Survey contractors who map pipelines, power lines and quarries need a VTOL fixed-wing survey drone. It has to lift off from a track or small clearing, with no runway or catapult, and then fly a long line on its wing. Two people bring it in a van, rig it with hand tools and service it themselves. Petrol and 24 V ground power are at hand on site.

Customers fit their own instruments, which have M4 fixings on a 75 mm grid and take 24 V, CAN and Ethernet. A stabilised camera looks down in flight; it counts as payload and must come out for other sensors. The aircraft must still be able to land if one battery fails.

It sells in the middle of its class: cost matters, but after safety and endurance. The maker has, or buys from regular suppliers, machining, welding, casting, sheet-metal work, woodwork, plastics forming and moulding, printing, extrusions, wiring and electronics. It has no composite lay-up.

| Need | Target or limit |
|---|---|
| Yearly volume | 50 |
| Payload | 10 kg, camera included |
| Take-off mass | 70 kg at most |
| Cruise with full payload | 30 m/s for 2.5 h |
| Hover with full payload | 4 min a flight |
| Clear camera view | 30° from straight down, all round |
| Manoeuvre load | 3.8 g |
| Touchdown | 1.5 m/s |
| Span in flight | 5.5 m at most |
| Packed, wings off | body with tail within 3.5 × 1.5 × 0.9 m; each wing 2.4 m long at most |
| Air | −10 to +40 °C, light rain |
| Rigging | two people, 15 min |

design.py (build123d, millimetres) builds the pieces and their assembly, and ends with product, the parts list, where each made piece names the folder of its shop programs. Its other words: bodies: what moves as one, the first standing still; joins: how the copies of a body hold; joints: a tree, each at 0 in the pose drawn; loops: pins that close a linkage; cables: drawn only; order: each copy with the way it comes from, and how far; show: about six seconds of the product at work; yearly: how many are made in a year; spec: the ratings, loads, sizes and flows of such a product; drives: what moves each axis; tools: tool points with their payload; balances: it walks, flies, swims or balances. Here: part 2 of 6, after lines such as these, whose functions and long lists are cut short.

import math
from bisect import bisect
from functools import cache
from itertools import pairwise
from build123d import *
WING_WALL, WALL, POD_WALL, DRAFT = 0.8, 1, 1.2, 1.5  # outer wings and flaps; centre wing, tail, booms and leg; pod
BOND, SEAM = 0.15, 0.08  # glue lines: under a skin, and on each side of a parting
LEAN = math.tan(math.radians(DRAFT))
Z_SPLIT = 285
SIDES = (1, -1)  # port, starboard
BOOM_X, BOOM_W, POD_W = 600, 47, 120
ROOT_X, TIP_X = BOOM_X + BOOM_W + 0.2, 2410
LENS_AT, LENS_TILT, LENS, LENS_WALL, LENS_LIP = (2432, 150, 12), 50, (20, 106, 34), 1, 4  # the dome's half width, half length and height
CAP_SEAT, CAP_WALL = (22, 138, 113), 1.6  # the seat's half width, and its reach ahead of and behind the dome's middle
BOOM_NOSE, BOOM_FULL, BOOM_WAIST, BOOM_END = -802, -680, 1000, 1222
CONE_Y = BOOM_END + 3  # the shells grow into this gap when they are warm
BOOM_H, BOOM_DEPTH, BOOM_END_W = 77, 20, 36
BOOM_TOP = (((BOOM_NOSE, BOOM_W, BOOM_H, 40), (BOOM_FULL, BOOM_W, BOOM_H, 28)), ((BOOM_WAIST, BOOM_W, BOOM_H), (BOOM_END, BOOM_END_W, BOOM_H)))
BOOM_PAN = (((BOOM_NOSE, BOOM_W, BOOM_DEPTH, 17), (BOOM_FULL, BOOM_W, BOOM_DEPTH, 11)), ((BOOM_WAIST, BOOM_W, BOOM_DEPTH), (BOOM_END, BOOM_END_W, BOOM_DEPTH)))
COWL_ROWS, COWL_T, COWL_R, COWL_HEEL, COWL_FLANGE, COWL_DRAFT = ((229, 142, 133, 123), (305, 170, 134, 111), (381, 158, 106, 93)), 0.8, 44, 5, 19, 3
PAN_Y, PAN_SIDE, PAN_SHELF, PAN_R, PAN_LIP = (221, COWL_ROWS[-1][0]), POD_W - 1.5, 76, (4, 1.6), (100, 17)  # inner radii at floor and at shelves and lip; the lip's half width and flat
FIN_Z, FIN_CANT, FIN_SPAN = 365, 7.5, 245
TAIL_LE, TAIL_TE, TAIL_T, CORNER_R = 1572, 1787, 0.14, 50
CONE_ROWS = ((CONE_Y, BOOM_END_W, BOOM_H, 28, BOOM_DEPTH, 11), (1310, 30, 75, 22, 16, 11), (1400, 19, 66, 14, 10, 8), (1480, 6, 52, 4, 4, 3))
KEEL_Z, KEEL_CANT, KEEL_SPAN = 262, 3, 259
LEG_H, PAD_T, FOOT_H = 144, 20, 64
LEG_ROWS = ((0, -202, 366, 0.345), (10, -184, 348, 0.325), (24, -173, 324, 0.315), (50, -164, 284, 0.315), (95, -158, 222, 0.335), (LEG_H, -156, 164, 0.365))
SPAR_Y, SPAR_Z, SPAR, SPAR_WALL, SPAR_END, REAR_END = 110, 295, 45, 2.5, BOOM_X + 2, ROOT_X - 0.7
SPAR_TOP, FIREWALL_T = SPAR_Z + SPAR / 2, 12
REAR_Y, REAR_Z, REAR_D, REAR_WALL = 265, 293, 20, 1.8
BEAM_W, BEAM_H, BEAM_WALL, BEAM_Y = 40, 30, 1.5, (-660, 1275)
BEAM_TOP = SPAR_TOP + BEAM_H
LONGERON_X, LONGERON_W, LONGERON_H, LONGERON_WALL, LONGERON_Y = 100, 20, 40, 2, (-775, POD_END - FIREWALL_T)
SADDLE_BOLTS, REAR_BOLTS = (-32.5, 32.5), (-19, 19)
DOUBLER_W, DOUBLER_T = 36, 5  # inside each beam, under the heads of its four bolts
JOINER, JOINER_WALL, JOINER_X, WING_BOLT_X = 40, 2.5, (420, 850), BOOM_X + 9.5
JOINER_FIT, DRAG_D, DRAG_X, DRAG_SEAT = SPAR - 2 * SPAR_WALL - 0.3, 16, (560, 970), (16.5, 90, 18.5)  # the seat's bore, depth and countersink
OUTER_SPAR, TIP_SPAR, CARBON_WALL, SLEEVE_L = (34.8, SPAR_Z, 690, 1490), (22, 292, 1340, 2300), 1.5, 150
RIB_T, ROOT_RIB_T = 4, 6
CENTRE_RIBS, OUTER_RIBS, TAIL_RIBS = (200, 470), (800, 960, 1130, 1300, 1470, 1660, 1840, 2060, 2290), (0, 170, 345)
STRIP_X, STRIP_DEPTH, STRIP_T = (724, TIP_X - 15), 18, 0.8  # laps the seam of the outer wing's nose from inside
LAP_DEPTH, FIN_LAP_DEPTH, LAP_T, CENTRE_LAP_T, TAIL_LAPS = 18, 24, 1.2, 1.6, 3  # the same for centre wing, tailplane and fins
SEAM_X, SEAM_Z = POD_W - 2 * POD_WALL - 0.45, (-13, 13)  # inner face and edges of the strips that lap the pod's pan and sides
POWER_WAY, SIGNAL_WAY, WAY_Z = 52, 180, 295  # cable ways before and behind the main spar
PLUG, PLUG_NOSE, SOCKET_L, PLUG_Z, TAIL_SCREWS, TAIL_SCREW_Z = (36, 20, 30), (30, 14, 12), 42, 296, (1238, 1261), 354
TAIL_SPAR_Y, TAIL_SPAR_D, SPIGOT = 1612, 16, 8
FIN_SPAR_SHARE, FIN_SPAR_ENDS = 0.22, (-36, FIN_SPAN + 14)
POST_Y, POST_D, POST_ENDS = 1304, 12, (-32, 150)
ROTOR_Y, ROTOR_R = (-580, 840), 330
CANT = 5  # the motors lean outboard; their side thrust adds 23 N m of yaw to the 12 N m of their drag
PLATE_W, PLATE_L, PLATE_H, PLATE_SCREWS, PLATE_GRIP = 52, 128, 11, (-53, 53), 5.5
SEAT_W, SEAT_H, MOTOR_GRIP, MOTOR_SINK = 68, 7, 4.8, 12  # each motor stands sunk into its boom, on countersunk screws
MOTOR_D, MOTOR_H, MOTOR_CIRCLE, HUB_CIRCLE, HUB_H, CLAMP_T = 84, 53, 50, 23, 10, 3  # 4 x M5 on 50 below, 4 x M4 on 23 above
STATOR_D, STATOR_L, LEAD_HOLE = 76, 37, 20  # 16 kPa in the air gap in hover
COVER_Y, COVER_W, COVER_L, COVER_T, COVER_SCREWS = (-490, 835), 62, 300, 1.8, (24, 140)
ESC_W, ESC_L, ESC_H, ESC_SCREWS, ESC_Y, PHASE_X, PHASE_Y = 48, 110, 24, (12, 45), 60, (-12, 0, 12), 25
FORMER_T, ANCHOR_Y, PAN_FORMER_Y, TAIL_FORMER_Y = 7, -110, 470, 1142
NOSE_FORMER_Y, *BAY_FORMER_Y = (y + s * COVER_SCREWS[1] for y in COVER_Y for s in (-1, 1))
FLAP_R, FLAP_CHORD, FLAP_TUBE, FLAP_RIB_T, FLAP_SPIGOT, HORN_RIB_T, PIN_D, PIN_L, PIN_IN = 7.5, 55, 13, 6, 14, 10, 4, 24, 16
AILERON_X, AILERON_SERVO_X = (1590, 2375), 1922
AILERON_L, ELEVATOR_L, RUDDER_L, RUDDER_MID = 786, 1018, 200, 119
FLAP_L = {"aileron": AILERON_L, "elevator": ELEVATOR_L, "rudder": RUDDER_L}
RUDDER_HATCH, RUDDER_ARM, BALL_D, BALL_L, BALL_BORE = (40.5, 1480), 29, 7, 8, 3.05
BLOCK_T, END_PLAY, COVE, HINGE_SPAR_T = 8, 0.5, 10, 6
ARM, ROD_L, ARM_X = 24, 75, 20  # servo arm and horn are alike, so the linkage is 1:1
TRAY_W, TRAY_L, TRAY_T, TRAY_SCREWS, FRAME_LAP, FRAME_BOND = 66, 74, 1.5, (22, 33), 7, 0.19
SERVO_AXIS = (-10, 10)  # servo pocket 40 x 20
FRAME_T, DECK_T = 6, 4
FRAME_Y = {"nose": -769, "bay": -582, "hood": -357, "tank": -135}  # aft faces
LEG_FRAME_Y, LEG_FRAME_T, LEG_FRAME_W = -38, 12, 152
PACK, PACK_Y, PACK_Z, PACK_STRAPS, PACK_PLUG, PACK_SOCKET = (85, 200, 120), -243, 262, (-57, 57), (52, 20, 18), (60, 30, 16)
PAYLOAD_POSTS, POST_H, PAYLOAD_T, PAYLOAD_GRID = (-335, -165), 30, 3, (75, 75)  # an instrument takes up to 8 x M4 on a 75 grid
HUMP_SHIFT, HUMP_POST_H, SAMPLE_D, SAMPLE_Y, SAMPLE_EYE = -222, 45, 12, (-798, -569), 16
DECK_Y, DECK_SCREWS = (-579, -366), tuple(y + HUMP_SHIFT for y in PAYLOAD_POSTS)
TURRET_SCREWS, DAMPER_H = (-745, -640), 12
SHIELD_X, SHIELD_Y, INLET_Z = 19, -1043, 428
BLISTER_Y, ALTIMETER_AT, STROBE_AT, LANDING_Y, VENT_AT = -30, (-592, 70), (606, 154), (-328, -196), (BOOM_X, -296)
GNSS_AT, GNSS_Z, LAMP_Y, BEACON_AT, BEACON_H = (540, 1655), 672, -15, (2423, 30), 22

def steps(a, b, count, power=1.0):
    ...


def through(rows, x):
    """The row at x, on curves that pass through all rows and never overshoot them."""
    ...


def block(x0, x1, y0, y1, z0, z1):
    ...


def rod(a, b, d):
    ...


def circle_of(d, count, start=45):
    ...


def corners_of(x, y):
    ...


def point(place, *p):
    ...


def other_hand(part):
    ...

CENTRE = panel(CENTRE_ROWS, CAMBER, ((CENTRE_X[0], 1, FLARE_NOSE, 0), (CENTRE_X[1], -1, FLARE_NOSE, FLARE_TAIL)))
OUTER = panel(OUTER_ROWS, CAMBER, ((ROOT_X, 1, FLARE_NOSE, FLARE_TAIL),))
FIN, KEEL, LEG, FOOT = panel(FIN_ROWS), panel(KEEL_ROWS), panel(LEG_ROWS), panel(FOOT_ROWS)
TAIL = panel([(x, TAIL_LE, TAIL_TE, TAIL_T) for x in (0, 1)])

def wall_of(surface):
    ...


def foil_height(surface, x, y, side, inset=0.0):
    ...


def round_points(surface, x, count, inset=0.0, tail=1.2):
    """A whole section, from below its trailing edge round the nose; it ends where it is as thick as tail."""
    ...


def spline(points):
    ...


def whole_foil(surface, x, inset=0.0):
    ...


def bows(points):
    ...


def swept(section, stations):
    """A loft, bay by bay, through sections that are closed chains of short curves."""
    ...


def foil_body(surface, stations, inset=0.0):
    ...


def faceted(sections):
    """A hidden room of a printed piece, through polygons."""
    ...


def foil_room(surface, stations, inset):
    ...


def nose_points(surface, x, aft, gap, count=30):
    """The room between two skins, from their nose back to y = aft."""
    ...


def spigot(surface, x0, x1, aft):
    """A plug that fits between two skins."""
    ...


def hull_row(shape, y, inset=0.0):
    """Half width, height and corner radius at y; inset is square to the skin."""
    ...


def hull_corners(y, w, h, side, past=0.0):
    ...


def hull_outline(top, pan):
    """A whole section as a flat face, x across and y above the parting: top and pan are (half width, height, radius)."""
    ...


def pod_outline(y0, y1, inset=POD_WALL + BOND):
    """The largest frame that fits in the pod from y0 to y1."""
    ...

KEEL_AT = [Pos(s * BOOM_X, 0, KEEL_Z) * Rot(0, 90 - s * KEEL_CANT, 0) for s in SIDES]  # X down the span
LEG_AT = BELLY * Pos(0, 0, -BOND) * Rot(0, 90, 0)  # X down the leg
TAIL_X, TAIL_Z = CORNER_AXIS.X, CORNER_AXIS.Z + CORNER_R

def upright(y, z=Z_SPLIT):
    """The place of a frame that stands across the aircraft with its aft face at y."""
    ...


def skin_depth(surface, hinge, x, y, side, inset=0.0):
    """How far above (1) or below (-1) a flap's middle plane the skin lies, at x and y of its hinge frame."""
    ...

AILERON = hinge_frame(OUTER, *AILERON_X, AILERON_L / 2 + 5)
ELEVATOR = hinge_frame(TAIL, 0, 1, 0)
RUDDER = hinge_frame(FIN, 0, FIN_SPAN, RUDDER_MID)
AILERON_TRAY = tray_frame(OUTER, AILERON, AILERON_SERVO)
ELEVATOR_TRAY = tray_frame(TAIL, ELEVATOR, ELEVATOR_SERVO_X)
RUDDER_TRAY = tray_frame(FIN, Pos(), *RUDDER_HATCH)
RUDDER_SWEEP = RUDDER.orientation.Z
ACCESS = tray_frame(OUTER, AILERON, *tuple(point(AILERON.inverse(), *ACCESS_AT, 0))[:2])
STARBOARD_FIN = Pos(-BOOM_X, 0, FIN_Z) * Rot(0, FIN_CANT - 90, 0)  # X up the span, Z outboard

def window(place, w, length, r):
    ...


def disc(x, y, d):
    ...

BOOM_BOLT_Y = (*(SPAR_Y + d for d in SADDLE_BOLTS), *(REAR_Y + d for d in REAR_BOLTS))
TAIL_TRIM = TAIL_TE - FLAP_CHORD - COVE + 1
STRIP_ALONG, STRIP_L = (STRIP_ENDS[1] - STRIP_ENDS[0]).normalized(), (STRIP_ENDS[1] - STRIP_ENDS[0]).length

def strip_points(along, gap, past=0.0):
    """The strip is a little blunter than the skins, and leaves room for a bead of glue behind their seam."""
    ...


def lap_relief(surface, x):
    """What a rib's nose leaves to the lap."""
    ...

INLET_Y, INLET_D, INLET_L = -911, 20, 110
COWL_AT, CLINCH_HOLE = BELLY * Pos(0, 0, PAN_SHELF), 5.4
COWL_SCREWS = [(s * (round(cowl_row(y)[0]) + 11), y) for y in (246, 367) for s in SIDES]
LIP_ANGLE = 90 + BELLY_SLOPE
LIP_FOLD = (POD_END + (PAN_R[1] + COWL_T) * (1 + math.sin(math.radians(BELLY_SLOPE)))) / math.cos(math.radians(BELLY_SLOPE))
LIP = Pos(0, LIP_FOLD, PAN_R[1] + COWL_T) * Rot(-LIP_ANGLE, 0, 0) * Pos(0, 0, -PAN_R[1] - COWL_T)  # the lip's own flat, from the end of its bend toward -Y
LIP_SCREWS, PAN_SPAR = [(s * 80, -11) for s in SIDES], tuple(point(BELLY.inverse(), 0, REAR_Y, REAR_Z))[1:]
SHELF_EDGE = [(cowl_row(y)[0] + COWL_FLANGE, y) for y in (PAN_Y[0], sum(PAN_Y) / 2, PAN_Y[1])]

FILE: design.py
def make_cowl_pan():
    """Carries the belly on below the engine. Its walls and shelves shade the wing's roots from the mufflers; its lip is screwed to the firewall, and the rear spar passes its walls."""
    (r, fold), t, (front, end), (lip_w, lip_l) = PAN_R, COWL_T, PAN_Y, PAN_LIP
    with BuildPart() as pan:
        with BuildSketch(Plane.XZ.offset(-front)) as section:
            half = ((PAN_SIDE, 0), (PAN_SIDE, PAN_SHELF - t), (200, PAN_SHELF - t), (200, PAN_SHELF), (PAN_SIDE - t, PAN_SHELF), (PAN_SIDE - t, t))
            Polygon(*((s * x, z) for s in SIDES for x, z in half[::s]), align=None)
            for k, radius in ((0, r + t), (1, fold), (4, fold + t), (5, r)):
                fillet([v for v in section.vertices() if abs(abs(v.X) - half[k][0]) + abs(v.Y - half[k][1]) < 1e-6], radius)
        extrude(amount=front - end)
        with BuildSketch():
            with BuildLine():
                for s in SIDES:
                    ThreePointArc([(s * x, y) for x, y in SHELF_EDGE])
                for x, y in SHELF_EDGE[::2]:
                    Line((-x, y), (x, y))
            make_face()
        extrude(amount=PAN_SHELF, mode=Mode.INTERSECT)
        add(block(-lip_w, lip_w, LIP_FOLD, front, 0, t))
        add(Solid.revolve(Pos(0, LIP_FOLD, t / 2) * Rot(90, 0, 0) * Face.make_rect(2 * lip_w, t), LIP_ANGLE, Axis((0, LIP_FOLD, fold + t), (-1, 0, 0))))
        add(LIP * block(-lip_w, lip_w, -lip_l, 0, 0, t))
        add([LIP * rod((*at, -1), (*at, 2), 4) for at in LIP_SCREWS], mode=Mode.SUBTRACT)
        add(rod((-POD_W, *PAN_SPAR), (POD_W, *PAN_SPAR), REAR_D + 0.3), mode=Mode.SUBTRACT)
        with Locations([(x, y, PAN_SHELF) for x, y in COWL_SCREWS]):
            Hole(CLINCH_HOLE / 2, 2)
    return pan.part


# ---------------------------------------------------------------- printed fairings
LENS_SEAT = Pos(LENS_AT) * Rot(0, LENS_TILT, 0)


def dome(inset=0.0, past=0.0):
    """The lens as a solid on z = 0, or the room inside it; it runs on by past below its rim."""
    a, b, h = (v - inset for v in LENS)
    rise = [math.radians(t) for t in steps(0, 80, 10)]
    rings = [Pos(0, 0, (h + past) * math.sin(t) / math.sin(rise[-1]) - past) * Wire.make_ellipse(b * math.cos(t) - LEAN * h * math.sin(t), a * math.cos(t) - LEAN * h * math.sin(t)).rotate(Axis.Z, 90) for t in rise]
    return Solid.make_loft(rings)


@cache
def make_tip_lens():
    with BuildPart() as lens:
        add(dome(0, 1))
        add(dome(LENS_WALL, 1), mode=Mode.SUBTRACT)
        split(bisect_by=Plane.XY)
    return lens.part


def seat_points(count, end, inset=0.0, depth=0.0):
    """The outline of the cap's seat, from below round its nose; it ends at that distance behind the dome's middle."""
    half, ahead, behind = (v - inset for v in CAP_SEAT)
    rows = [(math.copysign(1, -u), (ahead + end) * u * u - ahead) for u in steps(-1, 1, count)]
    return [point(LENS_SEAT, s * half * math.sqrt(1 - (y / (behind if y > 0 else ahead)) ** 2), y, -depth) for s, y in rows]


def tip_cap(beacon):
    seat, plug = seat_points(24, CAP_SEAT[2] - 3), (TIP_X - SPIGOT - 4, 186)
    with BuildPart() as cap:
        add(Solid.make_loft([whole_foil(OUTER, TIP_X + 0.2), Wire([spline(seat), Edge.make_line(seat[-1], seat[0])])], ruled=True))
        add(spigot(OUTER, plug[0], TIP_X + 1, plug[1]))
        with BuildSketch(Plane(LENS_SEAT).offset(-1)):
            for inset, mode in ((LENS_WALL + BOND, Mode.ADD), (LENS_WALL + 2, Mode.SUBTRACT)):
                Ellipse(LENS[0] - inset - 0.5, LENS[1] - inset - 2.2, mode=mode)
        extrude(amount=LENS_LIP + 1)
        if beacon:
            add(rod((*BEACON_AT, 8), (*BEACON_AT, BEACON_H), 24))
        add(faceted([*(nose_points(OUTER, x, plug[1] - 2, CAP_WALL, 20) for x in (plug[0] - 1, TIP_X + 2)), seat_points(20, 70, 4 * CAP_WALL, CAP_WALL + 0.4)]), mode=Mode.SUBTRACT)
        add(LENS_SEAT * rod((0, LAMP_Y, -6), (0, LAMP_Y, 1), 6.3), mode=Mode.SUBTRACT)
        if beacon:
            add(rod((*BEACON_AT, 6), (*BEACON_AT, BEACON_H + 1), 6.3), mode=Mode.SUBTRACT)
    return cap.part


def make_port_tip_cap():
    return tip_cap(True)


def make_starboard_tip_cap():
    return other_hand(tip_cap(False))


def fin_spar_point(x):
    le, te = FIN(x)[:2]
    return Vector(x, le + FIN_SPAR_SHARE * (te - le), 0)


def swing(f):
    """From the starboard fin's tip (0) round to the tailplane's end (1), in that fin's frame."""
    return Pos(FIN_SPAN, 0, -CORNER_R) * Rot(0, (90 - FIN_CANT) * f, 0) * Pos(0, 0, CORNER_R)


def corner(aerial):
    fin_le, fin_te, fin_t, _ = FIN(FIN_SPAN)
    seat = STARBOARD_FIN.inverse() * Pos(-GNSS_AT[0], GNSS_AT[1], GNSS_Z)

    def blend(f):
        ease = 1 - (1 - f) ** 2
        return lambda x: (fin_le + (TAIL_LE - fin_le) * ease, fin_te + (TAIL_TE - fin_te) * ease, fin_t + (TAIL(0)[2] - fin_t) * f, 0)

    def duct(f, x=0.0):
        le, te, thick, _ = blend(f)(0)
        return [point(swing(f), x, le + share * (te - le), half * thick) for share, half in ((0.34, 0.37), (0.6, 0.24), (0.6, -0.24), (0.34, -0.37))]
    with BuildPart() as bend:
        add(Solid.make_loft([swing(f) * whole_foil(blend(f), 0) for f in steps(0, 1, 6)]))
        add(spigot(FIN, FIN_SPAN - SPIGOT, FIN_SPAN + 0.5, 1690))
        add(swing(1) * spigot(TAIL, -0.5, SPIGOT, TAIL_TRIM - HINGE_SPAR_T - 2))
        if aerial:
            add(seat * Solid.make_cylinder(14, 60, Plane((0, 0, -60))).split(seat.inverse() * Plane(swing(0.7) * Pos(0, 0, 11.5)), Keep.TOP))
            add(seat * rod((0, 0, -28), (0, 0, 1), 8.2), mode=Mode.SUBTRACT)
        add(faceted([duct(0, -SPIGOT - 1), *map(duct, steps(0, 1, 5)), duct(1, SPIGOT + 1)]), mode=Mode.SUBTRACT)
        add(rod(fin_spar_point(FIN_SPAN - 30), fin_spar_point(FIN_SPAR_ENDS[1] + 0.3), TAIL_SPAR_D + 0.3), mode=Mode.SUBTRACT)
        add(swing(1) * rod((-16.3, TAIL_SPAR_Y, 0), (SPIGOT + 1, TAIL_SPAR_Y, 0), TAIL_SPAR_D + 0.3), mode=Mode.SUBTRACT)
    return bend.part


def make_starboard_tail_corner():
    return corner(True)


def make_port_tail_corner():
    return other_hand(corner(False))


@cache
def make_starboard_tail_cone():
    """Ends the boom and roots fin and keel; its origin is on the boom's axis, in the parting."""
    home = Pos(BOOM_X, 0, -Z_SPLIT)
    fin, keel = home * STARBOARD_FIN, home * KEEL_AT[1] * Rot(0, 180, 0)

    def section(y):
        w, h, r, depth, chine = through(CONE_ROWS, y)
        return upright(y, 0) * hull_outline((w, h, r), (w, depth, chine)).outer_wire()

    def octagon(y):
        w, h, r, depth, chine = through(CONE_ROWS, y)
        half = ((w - 2.8 - 0.8 * chine, 2.5 - depth), (w - 2.5, 0.8 * chine - depth + 2.5), (w - 4, h - r), (w - 3.5 - 0.3 * r, h - 2.2 - 0.3 * r), (w - 2 - r, h - 2.5))
        return [Vector(s * x, y, z) for s in SIDES for x, z in half[::s]]
    stub_room = faceted([[point(at, up, *tuple(p)[1:]) for p in round_points(surface, 0, 16, 2.5, 2)] for at, surface, up in ((keel, KEEL, 3), (fin, FIN, -3))])
    socket = (BEAM_W / 2, SPAR_TOP - Z_SPLIT, BEAM_TOP - Z_SPLIT)
    spar = [point(fin, *fin_spar_point(x)) for x in (FIN_SPAR_ENDS[0] - 3, FIN_SPAR_ENDS[0] - 0.3, 30)]
    with BuildPart() as room:
        add([faceted([octagon(y) for y in (CONE_Y + 3, 1310, 1400)]), stub_room])
        add(block(-40, 40, BOOM_END, BEAM_Y[1] + 3, socket[1] - 3, 90), mode=Mode.SUBTRACT)
        add(block(-PLUG[0] / 2 - 3, PLUG[0] / 2 + 3, BOOM_END, CONE_Y + 14, PLUG_Z - Z_SPLIT - PLUG[1] / 2 - 3, 90), mode=Mode.SUBTRACT)
        add(Plane(spar[0], (1, 0, 0), spar[2] - spar[0]) * block(-40, 40, -11.5, 11.5, 0, 90), mode=Mode.SUBTRACT)
        add(keel * rod((-1, POST_Y, 0), (3 - POST_ENDS[0], POST_Y, 0), POST_D + 7), mode=Mode.SUBTRACT)
    with BuildPart() as cone:
        add(Solid.make_loft([section(y) for y in steps(CONE_ROWS[0][0], CONE_ROWS[-1][0], 5)]))
        add(Solid.make_loft([keel * whole_foil(KEEL, 0), fin * whole_foil(FIN, 0)], ruled=True))
        add(fin * spigot(FIN, -0.5, SPIGOT, 1500))
        add(room.part, mode=Mode.SUBTRACT)
        add(block(-socket[0] - 0.2, socket[0] + 0.2, BOOM_END, BEAM_Y[1] + 0.1, socket[1] - 0.3, socket[2] + 0.1), mode=Mode.SUBTRACT)
        add(faceted([[Vector(x, y, sum(socket[1:]) / 2 + z) for x, z in ((-w, -h), (w, -h), (w, h), (-w, h))] for y, w, h in
                     ((CONE_Y - 1, socket[0] + 2, BEAM_H / 2 + 2), (CONE_Y + 1.5, socket[0] - 0.5, BEAM_H / 2 - 0.5))]), mode=Mode.SUBTRACT)  # lead-in
        add([rod((0, y, z), (0, y, 90), d) for y in TAIL_SCREWS for z, d in ((socket[2], 5.5), (TAIL_SCREW_Z - Z_SPLIT, 10))], mode=Mode.SUBTRACT)
        add(rod(spar[1], spar[2], TAIL_SPAR_D + 0.3), mode=Mode.SUBTRACT)
        add(keel * rod((-1, POST_Y, 0), (0.3 - POST_ENDS[0], POST_Y, 0), POST_D + 0.3), mode=Mode.SUBTRACT)
        add([Solid.extrude(upright(BOOM_END, PLUG_Z - Z_SPLIT) * window(Pos(), PLUG[0] + 0.3, PLUG[1] + 0.3, 4), (0, PLUG[2] + 4, 0)), fin * block(-8, SPIGOT + 1, 1385, 1492, -7.5, 7.5)], mode=Mode.SUBTRACT)
        add(fin * block(0.1, SPIGOT + 1, RUDDER_HATCH[1] - TRAY_L / 2 - FRAME_LAP - 2, 1510, -20, 7), mode=Mode.SUBTRACT)  # for the frame of the servo's hatch
    return cone.part


def make_port_tail_cone():
    return other_hand(make_starboard_tail_cone())


@cache
def make_keel():
    def section(x):
        points = round_points(KEEL, x, 88)
        return [*bows(points), (points[-1], points[0])]
    with BuildPart() as keel:
        add(swept(section, (0.15, KEEL_SPAN)))
        add(foil_room(KEEL, (3, KEEL_SPAN - 10), 1.5).cut(block(0, KEEL_SPAN, POST_Y - 8.5, POST_Y + 8.5, -20, 20)), mode=Mode.SUBTRACT)
        add(rod((-1, POST_Y, 0), (POST_ENDS[1] + 0.3, POST_Y, 0), POST_D + 0.3), mode=Mode.SUBTRACT)
        add([rod((-1, y, 0), (6, y, 0), 12) for y in (1270, 1350, 1400)], mode=Mode.SUBTRACT)  # powder holes
    return keel.part


# The foot slides up the leg frame's tongue as the pads give; the tongue takes the side loads, and the screws only keep the foot on
FOOT_SCREWS, FOOT_FLANGE, TONGUE_W, TONGUE_IN, STROKE = (-110, 50), 8, 48, 26, 28
# The pads are of closed-cell foam that bears 0.25 MPa at half its height, and their area is centred on the tongue: a touchdown at 1.5 m/s stays under 6 kN
PAD_SOLID, PAD_BAND, FOOT_DECK = -62, 14, 4
WEB_X, WEB_L, WEB_H = 31, 180, 60  # two webs carry the sole plate fore and aft of the leg frame
TONGUE_Y = LEG_FRAME_Y - LEG_FRAME_T / 2
FOOT_AT = LEG_AT * Pos(LEG_H + 2 * PAD_T, 0, 0)
TREAD, TREAD_AT = (34, 76, 5), Pos(0, -26, 0)  # a level rubber tread, let 2 into the foot


def tread_face(grow=0.0):
    return window(Pos(), TREAD[0] + 2 * grow, TREAD[1] + 2 * grow, TREAD[0] / 2 + grow - 1)


def make_tread():
    return plate(tread_face(), [], TREAD[2])


def pad_opening():
    """Behind the solid nose only a band round the rim is left."""
    return foil_plate(LEG, LEG_H, PAD_BAND, 10) - window(Pos(PAD_SOLID - 100, 0), 200, 200, 0)


def make_foot():
    with BuildPart() as foot:
        add(foil_body(FOOT, steps(0, FOOT_H, 7, 0.75)))
        add(FOOT_AT.inverse() * TREAD_AT * Solid.extrude(Pos(0, 0, TREAD[2] - 2) * tread_face(2), (0, 0, 8)))
        ribs = [block(-2, FOOT_H, y - dy, y + dy, -dz, dz) for y, *boss in ((FOOT_SCREWS[0], 7.5, 7.5), (TONGUE_Y, LEG_FRAME_T / 2 + 3, TONGUE_W / 2 + 3), (FOOT_SCREWS[1], 7.5, 7.5))
                for dy, dz in (boss, (1.25, 70))]
        add(foil_room(FOOT, (FOOT_DECK, 22, 42, 55), 2).cut(*ribs), mode=Mode.SUBTRACT)
        add(Solid.extrude(Plane.YZ.offset(-1) * pad_opening().face(), (FOOT_DECK + 2, 0, 0)).cut(*ribs), mode=Mode.SUBTRACT)
        add(rod((-1, FOOT_SCREWS[0] - 20, 0), (FOOT_DECK + 1, FOOT_SCREWS[0] - 20, 0), 12), mode=Mode.SUBTRACT)  # powder hole
        add([rod((x, y, 0), (FOOT_H + 1, y, 0), d) for y in FOOT_SCREWS for x, d in ((-1, 5.6), (FOOT_FLANGE, 10))], mode=Mode.SUBTRACT)
        add(faceted([[Vector(x, TONGUE_Y + j * (LEG_FRAME_T / 2 + play), k * (TONGUE_W / 2 + play)) for j, k in ((-1, -1), (1, -1), (1, 1), (-1, 1))]
                     for x, play in ((-1, 2), (1, 0.3), (TONGUE_IN + STROKE, 0.3))]), mode=Mode.SUBTRACT)
        add(FOOT_AT.inverse() * TREAD_AT * Solid.extrude(Pos(0, 0, -2) * tread_face(BOND), (0, 0, TREAD[2] + 2)), mode=Mode.SUBTRACT)
        add(FOOT_AT.inverse() * block(-60, 60, -150, 100, -10, TREAD[2] - 2), mode=Mode.SUBTRACT)
    return foot.part


def arc_face(points):
    arcs = [Edge.make_three_point_arc(*three) for three in zip(points[::2], points[1::2], points[2::2])]
    return Face(Wire([*arcs, Edge.make_line(points[-1], points[0])]))


def foil_plate(surface, x, inset=0.0, tail=1.5):
    """A section in arcs, laid flat: x is the chord, y the height."""
    return arc_face([(p.Y, p.Z) for p in round_points(surface, x, 48, inset, tail)])


@cache
def make_shock_pad():
    with BuildPart() as pad:
        with BuildSketch():
            add(foil_plate(FOOT, 0, tail=4))
            add(pad_opening(), mode=Mode.SUBTRACT)
            with Locations((FOOT_SCREWS[0], 0)):
                Circle(8, mode=Mode.SUBTRACT)
        extrude(amount=PAD_T)
    return pad.part


def make_sole_plate():
    with BuildPart() as sole:
        with BuildSketch():
            add(foil_plate(LEG, LEG_H, WALL + 0.2, 4))
            with Locations((LEG_ROWS[-1][1], 0)):
                Rectangle(34, 100, mode=Mode.SUBTRACT)
            with Locations((TONGUE_Y, 0)):
                Rectangle(LEG_FRAME_T + 0.3, TONGUE_W + 0.3, mode=Mode.SUBTRACT)
            with Locations([(y, 0) for y in FOOT_SCREWS]):
                Circle(3.2, mode=Mode.SUBTRACT)
        extrude(amount=FRAME_T)
    return sole.part


def make_leg_web():
    """Stands on the sole plate, in a slot of the leg frame."""
    half = ((WEB_L / 2, 0), (WEB_L / 2, 8), (LEG_FRAME_T, WEB_H))
    return plate(Face(Wire.make_polygon([(s * x, y) for s in SIDES for x, y in half[::s]])), [], FRAME_T)


# ---------------------------------------------------------------- spars, beams and their fittings
def box_tube(w, h, wall, z0, z1, holes=(), r=2):
    """A tube along Z, w along X; holes are (point, direction, d, depth, the countersink's d or 0)."""
    with BuildPart() as tube:
        with BuildSketch(Plane.XY.offset(z0)):
            RectangleRounded(w, h, r)
            Rectangle(w - 2 * wall, h - 2 * wall, mode=Mode.SUBTRACT)
        extrude(amount=z1 - z0)
        if holes:
            add([rod(at, Vector(at) + Vector(along) * depth, d) for at, along, d, depth, _ in holes], mode=Mode.SUBTRACT)
        for at, along, d, _, sink in holes:
            if sink:
                add(Solid.make_cone(sink / 2, d / 2 - 0.5, (sink - d) / 2 + 0.5, Plane(at, z_dir=along)), mode=Mode.SUBTRACT)
    return tube.part


def round_tube(d, wall, length):
    with BuildPart() as tube:
        with BuildSketch():
            Circle(d / 2)
            Circle(d / 2 - wall, mode=Mode.SUBTRACT)
        extrude(amount=length)
    return tube.part


def wall_hole(h, side, z, d, wall, sink=0):
    """A hole through the top (1) or the bottom (-1) of a tube whose Y is up."""
    return (0, side * h / 2, z), (0, -side, 0), d, wall + 0.5, sink


# Rivet nuts have a small countersunk head, 1 wider than their hole, which is set 0.2 under the face: joiner and tail slide over them
RIVET_HOLE, RIVET_HEAD, RIVET_SUNK = {4: 6, 5: 7, 6: 9}, 1, 0.2


def nut_hole(h, side, z, size, wall):
    return wall_hole(h, side, z, RIVET_HOLE[size], wall, RIVET_HOLE[size] + RIVET_HEAD + 2 * RIVET_SUNK)


BEAM_NUT_Y = (*(y + dy for y in ROTOR_Y for dy in PLATE_SCREWS), *TAIL_SCREWS)
STOP_Y = (FRAME_Y["hood"] + PACK_Y - PACK[1] / 2) / 2
# Box tubes: (width, height, wall, from, to, holes). Those that lie fore and aft have Z forward; the others Z to port.
TUBES = {
    "boom beam": (BEAM_W, BEAM_H, BEAM_WALL, -BEAM_Y[1], -BEAM_Y[0],
                  [*(wall_hole(BEAM_H, side, -y, d, BEAM_WALL) for y in BOOM_BOLT_Y for side, d in ((1, 11), (-1, 6.6))),
                   *(nut_hole(BEAM_H, 1, -y, 5, BEAM_WALL) for y in BEAM_NUT_Y),
                   *(wall_hole(BEAM_H, side, -y, LEAD_HOLE, BEAM_WALL) for y in ROTOR_Y for side in SIDES)]),
    "longeron": (LONGERON_W, LONGERON_H, LONGERON_WALL, -LONGERON_Y[1], -LONGERON_Y[0],
                 [*(wall_hole(LONGERON_H, side, -y, 6.6, LONGERON_WALL) for y in BOOM_BOLT_Y[:2] for side in SIDES),
                  *(nut_hole(LONGERON_H, 1, -y, 4, LONGERON_WALL) for y in (*DECK_SCREWS, *TURRET_SCREWS, *PAYLOAD_POSTS, STOP_Y))]),
    "joiner": (JOINER, JOINER, JOINER_WALL, *JOINER_X, [nut_hole(JOINER_FIT, -1, WING_BOLT_X, 6, JOINER_WALL)]),
}
# Square carbon tubes: (side, wall, from, to), with Z to port
SQUARES = {"main spar": (SPAR, SPAR_WALL, -SPAR_END, SPAR_END), "outer spar": (OUTER_SPAR[0], CARBON_WALL, *OUTER_SPAR[2:]), "tip spar": (TIP_SPAR[0], CARBON_WALL, *TIP_SPAR[2:])}


def square_tube(side, wall, z0, z1):
    return box_tube(side, side, wall, z0, z1)


@cache
def make_spar_sleeve():
    """Glued in the outer spar's end, it grips the tip spar between two collars; Y is up."""
    bore, seat, drop = OUTER_SPAR[0] - 2 * CARBON_WALL - 2 * BOND, TIP_SPAR[0] + 2 * BOND, TIP_SPAR[1] - OUTER_SPAR[1]
    with BuildPart() as sleeve:
        with BuildSketch():
            RectangleRounded(bore, bore, 1.5)
        extrude(amount=-SLEEVE_L)
        with BuildSketch(Plane.XY.offset(-30)):
            Rectangle(bore + 2, bore + 2)
            with Locations((0, drop)):
                Rectangle(seat + 2.8, seat + 2.8, mode=Mode.SUBTRACT)
        extrude(amount=60 - SLEEVE_L, mode=Mode.SUBTRACT)
        with BuildSketch():
            with Locations((0, drop)):
                RectangleRounded(seat, seat, 1.5)
        extrude(amount=-SLEEVE_L, mode=Mode.SUBTRACT)
    return sleeve.part


@cache
def make_boom_beam():
    return box_tube(*TUBES["boom beam"])


def make_beam_doubler():
    """Pushed down the beam and glued to its floor, it leads the pull of the bolts out to the side walls."""
    front, end = BOOM_BOLT_Y[0] - DOUBLER_W / 2, BOOM_BOLT_Y[-1] + DOUBLER_W / 2
    windows = [window(Pos(0, (a + b) / 2), DOUBLER_W - 12, b - a - DOUBLER_W, 8) for a, b in pairwise(BOOM_BOLT_Y[:3])]
    return plate(window(Pos(0, (front + end) / 2), DOUBLER_W, end - front, 5), [*windows, *(disc(0, y, 6.6) for y in BOOM_BOLT_Y)], DOUBLER_T)


@cache
def make_longeron():
    return box_tube(*TUBES["longeron"])


@cache
def make_joiner():
    """The end that enters the main spar is milled to size."""
    with BuildPart() as joiner:
        add(box_tube(*TUBES["joiner"], r=3))
        with BuildSketch(Plane.XY.offset(JOINER_X[0])):
            Rectangle(JOINER + 2, JOINER + 2)
            Rectangle(JOINER_FIT, JOINER_FIT, mode=Mode.SUBTRACT)
        extrude(amount=ROOT_X - JOINER_X[0], mode=Mode.SUBTRACT)
    return joiner.part


@cache
def make_joiner_nose():
    """Glued in the joiner's end, it leads it into the spar."""
    bore = JOINER - 2 * JOINER_WALL - 2 * BOND
    with BuildPart() as nose:
        with BuildSketch():
            RectangleRounded(JOINER_FIT - 0.4, JOINER_FIT - 0.4, 3)
        with BuildSketch(Plane.XY.offset(-16)):
            RectangleRounded(bore - 2, bore - 2, 3)
        loft()
        with BuildSketch():
            RectangleRounded(bore, bore, 2)
        extrude(amount=15)
        with BuildSketch():
            RectangleRounded(bore - 6, bore - 6, 3)
        extrude(amount=20, both=True, mode=Mode.SUBTRACT)
    return nose.part


FIN_SPAR_ROOT, FIN_SPAR_TIP = map(fin_spar_point, FIN_SPAR_ENDS)
FIN_SPAR_L = (FIN_SPAR_TIP - FIN_SPAR_ROOT).length
TAIL_SPAR_END = TAIL_X + 16
# Round tubes: (diameter, wall, length)
ROUNDS = {
    "rear spar": (REAR_D, REAR_WALL, 2 * REAR_END),
    "drag tube": (DRAG_D, 1, DRAG_X[1] - DRAG_X[0]),
    "tail spar": (TAIL_SPAR_D, 1, 2 * TAIL_SPAR_END),
    "fin spar": (TAIL_SPAR_D, 1, FIN_SPAR_L),
    "keel post": (POST_D, 1, POST_ENDS[1] - POST_ENDS[0]),
    **{f"{name} tube": (FLAP_TUBE, 1, length - 2 * (FLAP_RIB_T + BOND)) for name, length in FLAP_L.items()},
    "air inlet": (INLET_D, 1, INLET_L),
    "sample tube": (SAMPLE_D, 1, SAMPLE_Y[1] - SAMPLE_Y[0]),
}


def make_rear_spar():
    """Both ends are drilled and countersunk for the drag tubes."""
    (bore, depth, mouth), length = DRAG_SEAT, ROUNDS["rear spar"][2]
    with BuildPart() as spar:
        add(round_tube(*ROUNDS["rear spar"]))
        with Locations(Pos(0, 0, length), Rot(180, 0, 0)):
            CounterSinkHole(bore / 2, mouth / 2, depth, 90)
    return spar.part


def make_air_inlet():
    return round_tube(*ROUNDS["air inlet"])


def make_sample_tube():
    """Its mouth stands in the core of the inlet's jet, 3 behind it, so that the hood lifts off past it; it pulls out forward to free the turret."""
    return round_tube(*ROUNDS["sample tube"])


SADDLE_L, SADDLE_TAP, REAR_SADDLE = 85, 18, (24, 56, 38)
SADDLE_EYE, BLOCK_EYES, BLOCK_EYE = (-36, 14), (0, 55), 25  # cross holes that lighten saddles and blocks
SADDLES = {"boom": (32, 5), "pod": (LONGERON_W, 3)}  # width, floor
LONGERON_BLOCK = (15, (-42, LONGERON_Y[1] - SPAR_Y), LONGERON_H - 2 * LONGERON_WALL - 2 * BOND)
END_SCREWS, END_TAP = (-9, 9), 18  # M5 from the firewall into each block


def saddle(kind):
    """A U round the main spar; its top, at z = 0, takes two M6."""
    width, floor = SADDLES[kind]
    with BuildPart() as part:
        Box(width, SADDLE_L, SPAR + floor, align=(Align.CENTER, Align.CENTER, Align.MAX))
        Box(width, SPAR + 0.2, 2 * SPAR, mode=Mode.SUBTRACT)
        with Locations([(0, y) for y in SADDLE_BOLTS]):
            Hole(3, SADDLE_TAP)
        with Locations([Pos(width / 2, y, SADDLE_EYE[0]) * Rot(0, 90, 0) for y in SADDLE_BOLTS]):
            Hole(SADDLE_EYE[1] / 2)
        if kind == "boom":
            with Locations((WING_BOLT_X - BOOM_X, 0, 0)):
                Hole(3.3)
    return part.part


def make_saddle_shim():
    """Carries the main spar's floor on to the wing bolt, which draws the joiner down on it."""
    return plate(window(Pos(), 2 * (WING_BOLT_X - SPAR_END - 1), SPAR - 0.2, 2), [disc(0, 0, 6.6)], SPAR_WALL)


@cache
def make_boom_saddle():
    return saddle("boom")


@cache
def make_pod_saddle():
    return saddle("pod")


@cache
def make_rear_saddle():
    with BuildPart() as part:
        Box(*REAR_SADDLE, align=(Align.CENTER, Align.CENTER, Align.MAX))
        with Locations([(0, y) for y in REAR_BOLTS]):
            Hole(3, SADDLE_TAP)
        with Locations(Plane.YZ.shift_origin((0, 0, REAR_Z - SPAR_TOP))):
            Cylinder(REAR_D / 2 + 0.1, BEAM_W, mode=Mode.SUBTRACT)
    return part.part


@cache
def make_longeron_block():
    """Fills the longeron where its two bolts clamp it; its end lies flush with the tube's and takes the firewall's screws."""
    width, (front, end), high = LONGERON_BLOCK
    with BuildPart() as part:
        add(block(-width / 2, width / 2, front, end, -high, 0))
        with Locations([(0, y) for y in SADDLE_BOLTS]):
            Hole(3.3)
        with Locations([Pos(0, end, z - high / 2) * Rot(-90, 0, 0) for z in END_SCREWS]):
            Hole(2.5, END_TAP)
        with Locations([Pos(width / 2, y, -high / 2) * Rot(0, 90, 0) for y in BLOCK_EYES]):
            Hole(BLOCK_EYE / 2)
    return part.part

def wing_rib(surface, x, t, cuts):
    """Plywood rib that fits inside the skins at both its faces. Those of the centre wing locate the skins at their nose, and lie in a thicker bed of glue behind it."""
    if surface is CENTRE:
        near, far = (round_points(CENTRE, x, 48, WALL + glue, 3) for glue in (BOND, 2 * BOND))
        outline = arc_face([tuple(a + (b - a) * min(max((a.Y - CENTRE(x)[0]) / LAP_DEPTH / 2 - 1, 0), 1))[1:] for a, b in zip(near, far)])
    else:
        outline = foil_plate(surface, x + t, wall_of(surface) + BOND + 0.05, 3)
    return plate(outline, cuts, t)


def centre_rib(x):
    up = WAY_Z - Z_SPLIT
    return wing_rib(CENTRE, x - RIB_T, RIB_T, [window(Pos(SPAR_Y, SPAR_Z - Z_SPLIT), SPAR + 0.3, SPAR + 0.3, 1.5), disc(REAR_Y, REAR_Z - Z_SPLIT, REAR_D + 0.3),
                                               window(Pos(POWER_WAY, up - 2), 46, 28, 12), window(Pos(SIGNAL_WAY + 8, up), 80, 26, 12), lap_relief(CENTRE, x)])


@cache
def make_inner_centre_rib():
    return centre_rib(CENTRE_RIBS[0])


@cache
def make_outer_centre_rib():
    return centre_rib(CENTRE_RIBS[1])


@cache
def make_root_rib():
    return wing_rib(OUTER, ROOT_X + 0.3, ROOT_RIB_T, [window(Pos(SPAR_Y, SPAR_Z - Z_SPLIT), JOINER + 0.3, JOINER + 0.3, 3), disc(REAR_Y, REAR_Z - Z_SPLIT, DRAG_D + 0.3),
                                                      window(Pos(SIGNAL_WAY, PLUG_Z - Z_SPLIT), PLUG[0] + 0.3, PLUG[1] + 0.3, 4), window(Pos(40, 7), 60, 24, 11)])


# The skins are fast to the spar only at the root rib and rib A. Further out the ribs slide along it, so that skin and spar grow apart freely with heat
@cache
def make_wing_rib(x):
    """From inside the nose strip to the trailing edge, or to the aileron's hinge spar."""
    side, z = (JOINER, SPAR_Z) if x < JOINER_X[1] else OUTER_SPAR[:2] if x < OUTER_SPAR[3] else TIP_SPAR[:2]
    le, te = OUTER(x + RIB_T)[:2]

    def lightened(start, end, narrow):
        """A slot that leaves 6 under each skin where the rib is narrowest."""
        low, high = (foil_height(OUTER, x, narrow, s) - s * 7 for s in (-1, 1))
        return window(Pos((start + end) / 2, (low + high) / 2), end - start, high - low, (high - low) / 2 - 0.5)
    nose = [(le + STRIP_DEPTH + p.Z, -p.Y) for p in strip_points((x + RIB_T - STRIP_X[0]) / STRIP_ALONG.X, 2 * BOND + STRIP_T, 2)]
    end = min(max(te - 110, 178), REAR_Y - 24)
    cuts = [window(Pos(le + STRIP_DEPTH + 1 - 50, 0), 100, 100, 0) - arc_face(nose), window(Pos(SPAR_Y, z - Z_SPLIT), side + 2 * BOND, side + 2 * BOND, 1.5),
            lightened(le + 32, SPAR_Y - side / 2 - 10, le + 38), lightened(SPAR_Y + side / 2 + 8, end, end - 6)]
    if x > AILERON_X[0]:
        cuts.append(window(Pos(point(AILERON, x + RIB_T - AILERON.position.X, -COVE - HINGE_SPAR_T - 0.75, 0).Y + 100, 0), 200, 200, 0))
    if x < DRAG_X[1]:
        cuts.append(disc(REAR_Y, REAR_Z - Z_SPLIT, DRAG_D + 2 * BOND))
    return wing_rib(OUTER, x, RIB_T, cuts)


@cache
def make_tail_rib():
    return wing_rib(TAIL, 0, RIB_T, [disc(TAIL_SPAR_Y, 0, TAIL_SPAR_D + 0.3), window(Pos(1664, 0), 56, 12, 5.5), lap_relief(TAIL, 0),
                                     window(Pos(TAIL_TE - FLAP_CHORD - COVE - HINGE_SPAR_T - BOND + 100, 0), 200, 200, 0)])


# ---------------------------------------------------------------- control surfaces
def flap_face(nose=True):
    """The flap's section about its hinge, x aft."""
    tip = 0.5
    slope = math.asin((FLAP_R - tip) / FLAP_CHORD)
    x, y = FLAP_R * math.sin(slope), FLAP_R * math.cos(slope)
    end = x + (y - tip) / math.tan(slope)
    tail = [(x, -y), (end, -tip), (end, tip), (x, y)]
    if not nose:
        return Face(Wire.make_polygon([*tail, (BOND - COVE, y - 0.6), (BOND - COVE, 0.6 - y)]))
    return Face(Wire([*Wire.make_polygon(tail, close=False).edges(), Edge.make_three_point_arc((x, y), (-FLAP_R, 0), (x, -y))]))


def flap_room(gap=0.0):
    """The section inside both skins, less a gap."""
    r, slope = FLAP_R - WING_WALL - gap, math.asin((FLAP_R - 0.5) / FLAP_CHORD)
    x, y, tip = r * math.sin(slope), r * math.cos(slope), 0.6 if gap else 0.01
    end = x + (y - tip) / math.tan(slope)
    return Face(Wire([*Wire.make_polygon([(x, -y), (end, -tip), (end, tip), (x, y)], close=False).edges(), Edge.make_three_point_arc((x, y), (-r, 0), (x, -y))]))


@cache
def flap_skin(name):
    with BuildPart() as skin:
        with BuildSketch(Plane.YZ):
            add(flap_face())
            add(flap_room(), mode=Mode.SUBTRACT)
        extrude(amount=FLAP_L[name] / 2, both=True)
        split(bisect_by=Plane.XY.offset(SEAM))
    return skin.part


def make_aileron_skin():
    return flap_skin("aileron")


def make_elevator_skin():
    return flap_skin("elevator")


def make_rudder_skin():
    return flap_skin("rudder")


@cache
def make_flap_rib():
    """Closes a flap's end, plugs its tube and holds the hinge pin; Z runs inward, Y aft."""
    with BuildPart() as rib:
        with BuildSketch():
            add(Rot(0, 0, 90) * flap_room(BOND))
        extrude(amount=FLAP_RIB_T)
        Cylinder(FLAP_TUBE / 2 - 1 - BOND, FLAP_RIB_T + FLAP_SPIGOT, align=(Align.CENTER, Align.CENTER, Align.MIN))
        chamfer(rib.edges().group_by(Axis.Z)[-1], 0.6)
        with Locations(Rot(180, 0, 0)):
            Hole(PIN_D / 2 + 0.1)
    return rib.part


@cache
def make_horn_rib():
    """Backs the skins at the horn, and leads its force into the tube."""
    with BuildPart() as rib:
        with BuildSketch(Plane.YZ):
            add(flap_room(BOND))
            Circle(FLAP_TUBE / 2 + BOND, mode=Mode.SUBTRACT)
            Rectangle(8, 20, mode=Mode.SUBTRACT)
            with Locations((-5, 0)):
                Rectangle(10, 20, mode=Mode.SUBTRACT)
        extrude(amount=HORN_RIB_T / 2, both=True)
    return rib.part


TENON, PIN_BORE = (5, 6), 4.2


@cache
def make_hinge_block():
    """Closes the end of the flap's notch and bears its pin; the tenon enters the hinge spar."""
    with BuildPart() as part:
        with BuildSketch(Plane.YZ):
            add(flap_face(nose=False))
            with Locations((-COVE, 0)):
                Rectangle(3, 20, mode=Mode.SUBTRACT)
                with Locations((1, 0)):
                    Rectangle(1.7, 12)
            Circle(PIN_BORE / 2, mode=Mode.SUBTRACT)
        extrude(amount=BLOCK_T / 2, both=True)
        with Locations((0, -COVE - HINGE_SPAR_T / 2 + 0.5, 0)):
            Box(TENON[0], HINGE_SPAR_T, TENON[1])
    return part.part


def block_x(length):
    return length / 2 + END_PLAY + BLOCK_T / 2


def hinge_spar(surface, hinge, length, over, glue=0.2):
    """Plywood strip that closes the skins ahead of a flap"""
    end = block_x(length) + over
    edge = lambda s, side: (s * end, side * (skin_depth(surface, hinge, s * (end - 4), -COVE, side, wall_of(surface)) - glue))
    with BuildPart() as spar:
        with BuildSketch():
            Polygon(edge(-1, -1), edge(1, -1), edge(1, 1), edge(-1, 1), align=None)
            with Locations([(s * block_x(length), 0) for s in SIDES]):
                Rectangle(TENON[0] + 0.3, TENON[1] + 0.3, mode=Mode.SUBTRACT)
        extrude(amount=HINGE_SPAR_T)
    return spar.part


@cache
def make_aileron_spar():
    return hinge_spar(OUTER, AILERON, AILERON_L, 12)


def make_elevator_spar():
    return hinge_spar(TAIL, ELEVATOR, ELEVATOR_L, 2.4, 0)


@cache
def make_rudder_spar():
    return hinge_spar(FIN, RUDDER, RUDDER_L, 9)


HORN_T = 7


def horn(arm, pad, blade=Pos()):
    """Glued under the flap, from and to pad along it; its eye lies arm below the hinge, in a blade that stands at that place."""
    slope = math.asin((FLAP_R - 0.5) / FLAP_CHORD)
    under = lambda y, off: (y, (y * math.sin(slope) - FLAP_R - off) / math.cos(slope))
    with BuildPart() as part:
        with BuildSketch(Plane(blade * Plane.YZ.location)):
            Polygon((-4.3, 1.5 - arm), (3.2, -arm - 3.2), under(30, 1), under(30, -3), under(2, -3), under(2, 1), align=None)
            with Locations((0, -arm)):
                Circle(5)
                Circle(1.2, mode=Mode.SUBTRACT)
        extrude(amount=HORN_T / 2, both=True)
        split(bisect_by=Plane((0, *under(0, 1)), z_dir=(0, math.sin(slope), -math.cos(slope))))
        with BuildSketch(Plane.YZ.offset(pad[0])):
            Polygon(under(2, 2.1), under(34, 2.1), under(34, 0.1), under(2, 0.1), align=None)
        extrude(amount=pad[1] - pad[0], dir=(1, 0, 0))
    return part.part


@cache
def make_horn():
    return horn(ARM, (-12, 12))


@cache
def make_starboard_rudder_horn():
    """Its blade stands with the wind, beside the ball of the link."""
    return horn(RUDDER_ARM, (-12, 18), Rot(0, 0, -RUDDER_SWEEP) * Pos(-(BALL_L + HORN_T) / 2, 0, 0))


def make_port_rudder_horn():
    return other_hand(make_starboard_rudder_horn())


@cache
def hatch_frame(surface, tray):
    """Fills the skin's opening and takes the cover's screws; its flange follows the skin's inside and is glued to it"""
    def section(x):
        seat = [Vector(x, y, -skin_depth(surface, tray, x, y, -1, wall_of(surface) + FRAME_BOND)) for y in steps(-TRAY_L / 2 - FRAME_LAP, TRAY_L / 2 + FRAME_LAP, 8)]
        back = [p + Vector(0, 0, 2) for p in reversed(seat)]
        return [*bows(seat), (seat[-1], back[0]), *bows(back), (back[-1], seat[0])]
    with BuildPart() as frame:
        with BuildSketch():
            RectangleRounded(TRAY_W, TRAY_L, 4)
        extrude(amount=6)
        add(swept(section, (-TRAY_W / 2 - FRAME_LAP, TRAY_W / 2 + FRAME_LAP)))
        with BuildSketch():
            RectangleRounded(TRAY_W + 0.4, TRAY_L + 0.4, 4.2)
        extrude(amount=-6, mode=Mode.SUBTRACT)
        with BuildSketch():
            RectangleRounded(52, 58, 2)
            with Locations(corners_of(*TRAY_SCREWS)):
                Circle(0.85)
        extrude(amount=12, both=True, mode=Mode.SUBTRACT)
    return frame.part


def make_port_aileron_frame():
    return hatch_frame(OUTER, AILERON_TRAY)


def make_port_access_frame():
    return hatch_frame(OUTER, ACCESS)


def make_elevator_frame():
    return hatch_frame(TAIL, ELEVATOR_TRAY)


def make_starboard_rudder_frame():
    return hatch_frame(FIN, RUDDER_TRAY)


def make_starboard_aileron_frame():
    return other_hand(make_port_aileron_frame())


def make_starboard_access_frame():
    return other_hand(make_port_access_frame())


def make_port_rudder_frame():
    return other_hand(make_starboard_rudder_frame())


@cache
def make_access_cover():
    with BuildPart() as cover:
        with BuildSketch(Plane.XY.offset(-TRAY_T)):
            RectangleRounded(TRAY_W, TRAY_L, 4)
            with Locations(corners_of(*TRAY_SCREWS)):
                Circle(1.25, mode=Mode.SUBTRACT)
        extrude(amount=TRAY_T)
    return cover.part


LUG_X, LUG_Y = 5, 24  # the servo's lugs bear on the tray's posts here


@cache
def make_servo_tray():
    """A cover that carries its servo."""
    with BuildPart() as tray:
        add(make_access_cover())
        for s in SIDES:
            add([block(LUG_X - 10, LUG_X, s * 20.3, s * 28, 0, 17), block(-25, 25, s * 20.3, s * 28, 0, 2.8)])  # post, and its rib from screw to screw
            add(rod((LUG_X - 11, s * LUG_Y, SERVO_AXIS[1]), (LUG_X + 1, s * LUG_Y, SERVO_AXIS[1]), 2.3), mode=Mode.SUBTRACT)
        with BuildSketch():
            with Locations((ARM_X - 2, SERVO_AXIS[0])):
                RectangleRounded(6, 30, 2)
        extrude(amount=-TRAY_T, mode=Mode.SUBTRACT)
    return tray.part


@cache
def make_mirrored_servo_tray():
    return other_hand(make_servo_tray())


# ---------------------------------------------------------------- boom fittings
def former(y, closed=True):
    """Rings the beam; the boom's top is glued to it, and the pan is screwed to it"""
    inset, top = WALL + 0.18, BEAM_TOP - Z_SPLIT
    upper, lower = (hull_row(shape, y + FORMER_T / 2, inset) for shape in (BOOM_TOP, BOOM_PAN))
    with BuildPart() as part:
        with BuildSketch():
            add(hull_outline(upper, (lower[0], BOOM_DEPTH - WALL, lower[2] + 3)))
            with Locations((0, top - BEAM_H / 2)):
                Rectangle(BEAM_W + 2 * BOND, BEAM_H + 2 * BOND, mode=Mode.SUBTRACT)
            with Locations((0, 10.5)):
                RectangleRounded(2 * round(upper[0]) - 10, 35, 6, mode=Mode.SUBTRACT)
            if y < BOOM_WAIST:
                with Locations([(s * 32, 43) for s in SIDES]):
                    RectangleRounded(15, 21, 5, mode=Mode.SUBTRACT)
            if not closed:
                with Locations((0, top + 19.7)):
                    Rectangle(100, 40, mode=Mode.SUBTRACT)
        extrude(amount=FORMER_T / 2, both=True)
        add([rod((s * COVER_SCREWS[0], -BOOM_DEPTH, 0), (s * COVER_SCREWS[0], -6, 0), 2.3) for s in SIDES], mode=Mode.SUBTRACT)
    return part.part


@cache
def make_former():
    return former(0)


@cache
def make_nose_former():
    """Open above, where the front motor's plate lies on the beam."""
    return former(NOSE_FORMER_Y, closed=False)


@cache
def make_tail_former():
    return former(TAIL_FORMER_Y)


MOTOR_SEAT = Pos(0, 0, SEAT_H) * Rot(0, CANT, 0)


@cache
def make_motor_plate():
    """The motor's seat leans toward +X."""
    with BuildPart() as plate:
        with BuildSketch():
            RectangleRounded(PLATE_W, PLATE_L, 16)
            Circle(14, mode=Mode.SUBTRACT)
        extrude(amount=PLATE_H)
        with Locations([(0, y, PLATE_H) for y in PLATE_SCREWS]):
            CounterBoreHole(2.75, 5, PLATE_H - PLATE_GRIP)
        with BuildSketch(Plane(MOTOR_SEAT)):
            Rectangle(2 * PLATE_W, SEAT_W)
        extrude(amount=PLATE_H, mode=Mode.SUBTRACT)
        with Locations([MOTOR_SEAT * Pos(x, y, -MOTOR_GRIP - 0.4) * Rot(180, 0, 0) for x, y in circle_of(MOTOR_CIRCLE, 4)]):
            CounterSinkHole(2.75, MOTOR_SINK / 2, counter_sink_angle=90)
    return plate.part


COVER_HOLES = [*((x, y, 3.4) for x, y in corners_of(*COVER_SCREWS)), *((x, ESC_Y + y, 3.4) for x, y in corners_of(*ESC_SCREWS))]


@cache
def make_controller_cover():
    """Finned profile that cools the motor controller; Z is up into the boom."""
    with BuildPart() as cover:
        with BuildSketch(Plane.XZ):
            Rectangle(COVER_W, COVER_T, align=(Align.CENTER, Align.MAX))
            with Locations([(s * x, -COVER_T) for x in (3, 18, COVER_W / 2 - 0.75) for s in SIDES]):
                Rectangle(1.5, 4.5, align=(Align.CENTER, Align.MAX))
        extrude(amount=COVER_L / 2, both=True)
        add([rod((x, y, 1), (x, y, -8), d) for x, y, d in COVER_HOLES], mode=Mode.SUBTRACT)
    return cover.part


def make_camera_fairing():
    """Holds the landing camera under the starboard boom; origin at its front, on the boom's floor."""
    length = LANDING_Y[1] - LANDING_Y[0]
    with BuildPart() as fairing:
        add(faceted([hull_corners(y, w, h, -1) for y, w, h in ((0, 23, 34), (30, 25, 44), (length, 16, 3))]))
        add(faceted([hull_corners(y, w, h, -1, 1) for y, w, h in ((2.5, 20.5, 32), (30, 22.5, 41), (length - 14, 15, 5.5))]), mode=Mode.SUBTRACT)
        add(rod((0, -1, -19), (0, 4, -19), 14.3), mode=Mode.SUBTRACT)
    return fairing.part


# ---------------------------------------------------------------- frames and decks of the pod
SILL = PACK_Z - DECK_T - Z_SPLIT
IGNITION_AT, IGNITION_SCREWS = (52, 308), (-36, 36)
# Contactors and fuse box stand on one tray under the tank floor's window. All their screws and terminals face up, and the terminals lie at one height
CONTACTOR, CONTACTOR_AT, CONTACTOR_SCREWS = (40, 40, 48), (56.5, -16, 266), ((14.5, -14.5), (-14.5, 14.5))
FUSE_BOX, FUSE_BOX_AT, FUSE_BOX_SCREWS, TRAY_RIM = (152, 44, 38), (0, 50, 270), ((-28, 0), (28, 0)), 10
TERMINAL_Z, PLUS_X, MINUS_X, TERMINAL_Y, FOOT_T = 282, 28, 8, (-28, -4, 19), 3  # along a plus lead: into the contactor, out of it, into the fuse box
LINK_W, LINK_T, LUG_D, LUG_REACH, SERVICE_WINDOW = 14, 3, 11.5, 30, (158, -39, 76)
BUSHINGS, BUSHING_D = ((-50, 298), (-22, 298)), 14  # generator leads and engine harness
SHIELD_T, SHIELD_OUTLINE, SHIELD_SCREWS = 0.8, ((84, -64), (84, 40), (54, 68)), ((-20, 454), (20, 454))
POWER_UNIT_Y, CHARGER_Y, BACKUP_Y, BACKUP_SWITCH_Y, BOX_SCREWS = -538, -477, -425, -392, (-35, 35)
POWER_UNIT, CHARGER, BACKUP, BACKUP_SWITCH = (130, 56, 38), (130, 50, 38), (140, 44, 40), (84, 20, 20)
SINK_L, SINK_H, FAN, FAN_H = 85, 22, 50, 15
FUSE, FUSE_Y = (14, 36, 14), -182  # the charge fuses hang under the longerons, beside the packs
SHELF_Z, SHELF_TAB, PUCK_AT = 376, (92, 20), (72, -803)


def plate(outline, cuts, t):
    with BuildPart() as part:
        with BuildSketch():
            add(outline)
            if cuts:
                add(cuts, mode=Mode.SUBTRACT)
        extrude(amount=t)
    return part.part


def longeron_notches():
    return [window(Pos(s * (LONGERON_X + 10 - BOND), SPAR_TOP - Z_SPLIT + LONGERON_H / 2), LONGERON_W + 20, LONGERON_H + 2 * BOND, 1) for s in SIDES]


def pod_frame(name, bulkhead=False, eye=False, cuts=()):
    """The eye hangs in the upper window, and holds the sample tube."""
    y, level = FRAME_Y[name], INLET_Z - Z_SPLIT
    outline = pod_outline(y - FRAME_T, y)
    top = outline.bounding_box().max.Y - 20
    upper = [] if bulkhead else [window(Pos(0, (top + 38) / 2), 152, top - 38, 34)]
    if eye:
        upper = [upper[0] - window(Pos(0, level + 85), 30, 200, 14), disc(0, level, SAMPLE_EYE)]
    return plate(outline, [*longeron_notches(), window(Pos(0, (SILL + 22) / 2), 206, 22 - SILL, 10), *upper, *cuts], FRAME_T)


def make_nose_frame():
    return pod_frame("nose", eye=True, cuts=[window(Pos(SHELF_TAB[0], SHELF_Z + DECK_T / 2 - Z_SPLIT), SHELF_TAB[1] + 2 * BOND, DECK_T + 2 * BOND, 0)])


def make_bay_frame():
    return pod_frame("bay", eye=True)


def make_hood_frame():
    return pod_frame("hood")


def make_tank_frame():
    return pod_frame("tank", bulkhead=True, cuts=[window(Pos(s * (SEAM_X - BOND + 10), SEAM_Z[1] + 0.5 - 50), 20, 100, 0) for s in SIDES])


def make_aerial_shelf():
    """Holds the satellite puck ahead of the payload; its tab is glued in the nose frame."""
    (x, tab), front = SHELF_TAB, FRAME_Y["nose"] - FRAME_T - BOND
    with BuildPart() as shelf:
        with BuildSketch():
            with Locations((x + tab / 2, front)):
                RectangleRounded(56, 52, 4, align=(Align.MAX, Align.MAX))
            with Locations((x, front)):
                Rectangle(tab, 2 * FRAME_T)
        extrude(amount=DECK_T)
    return shelf.part
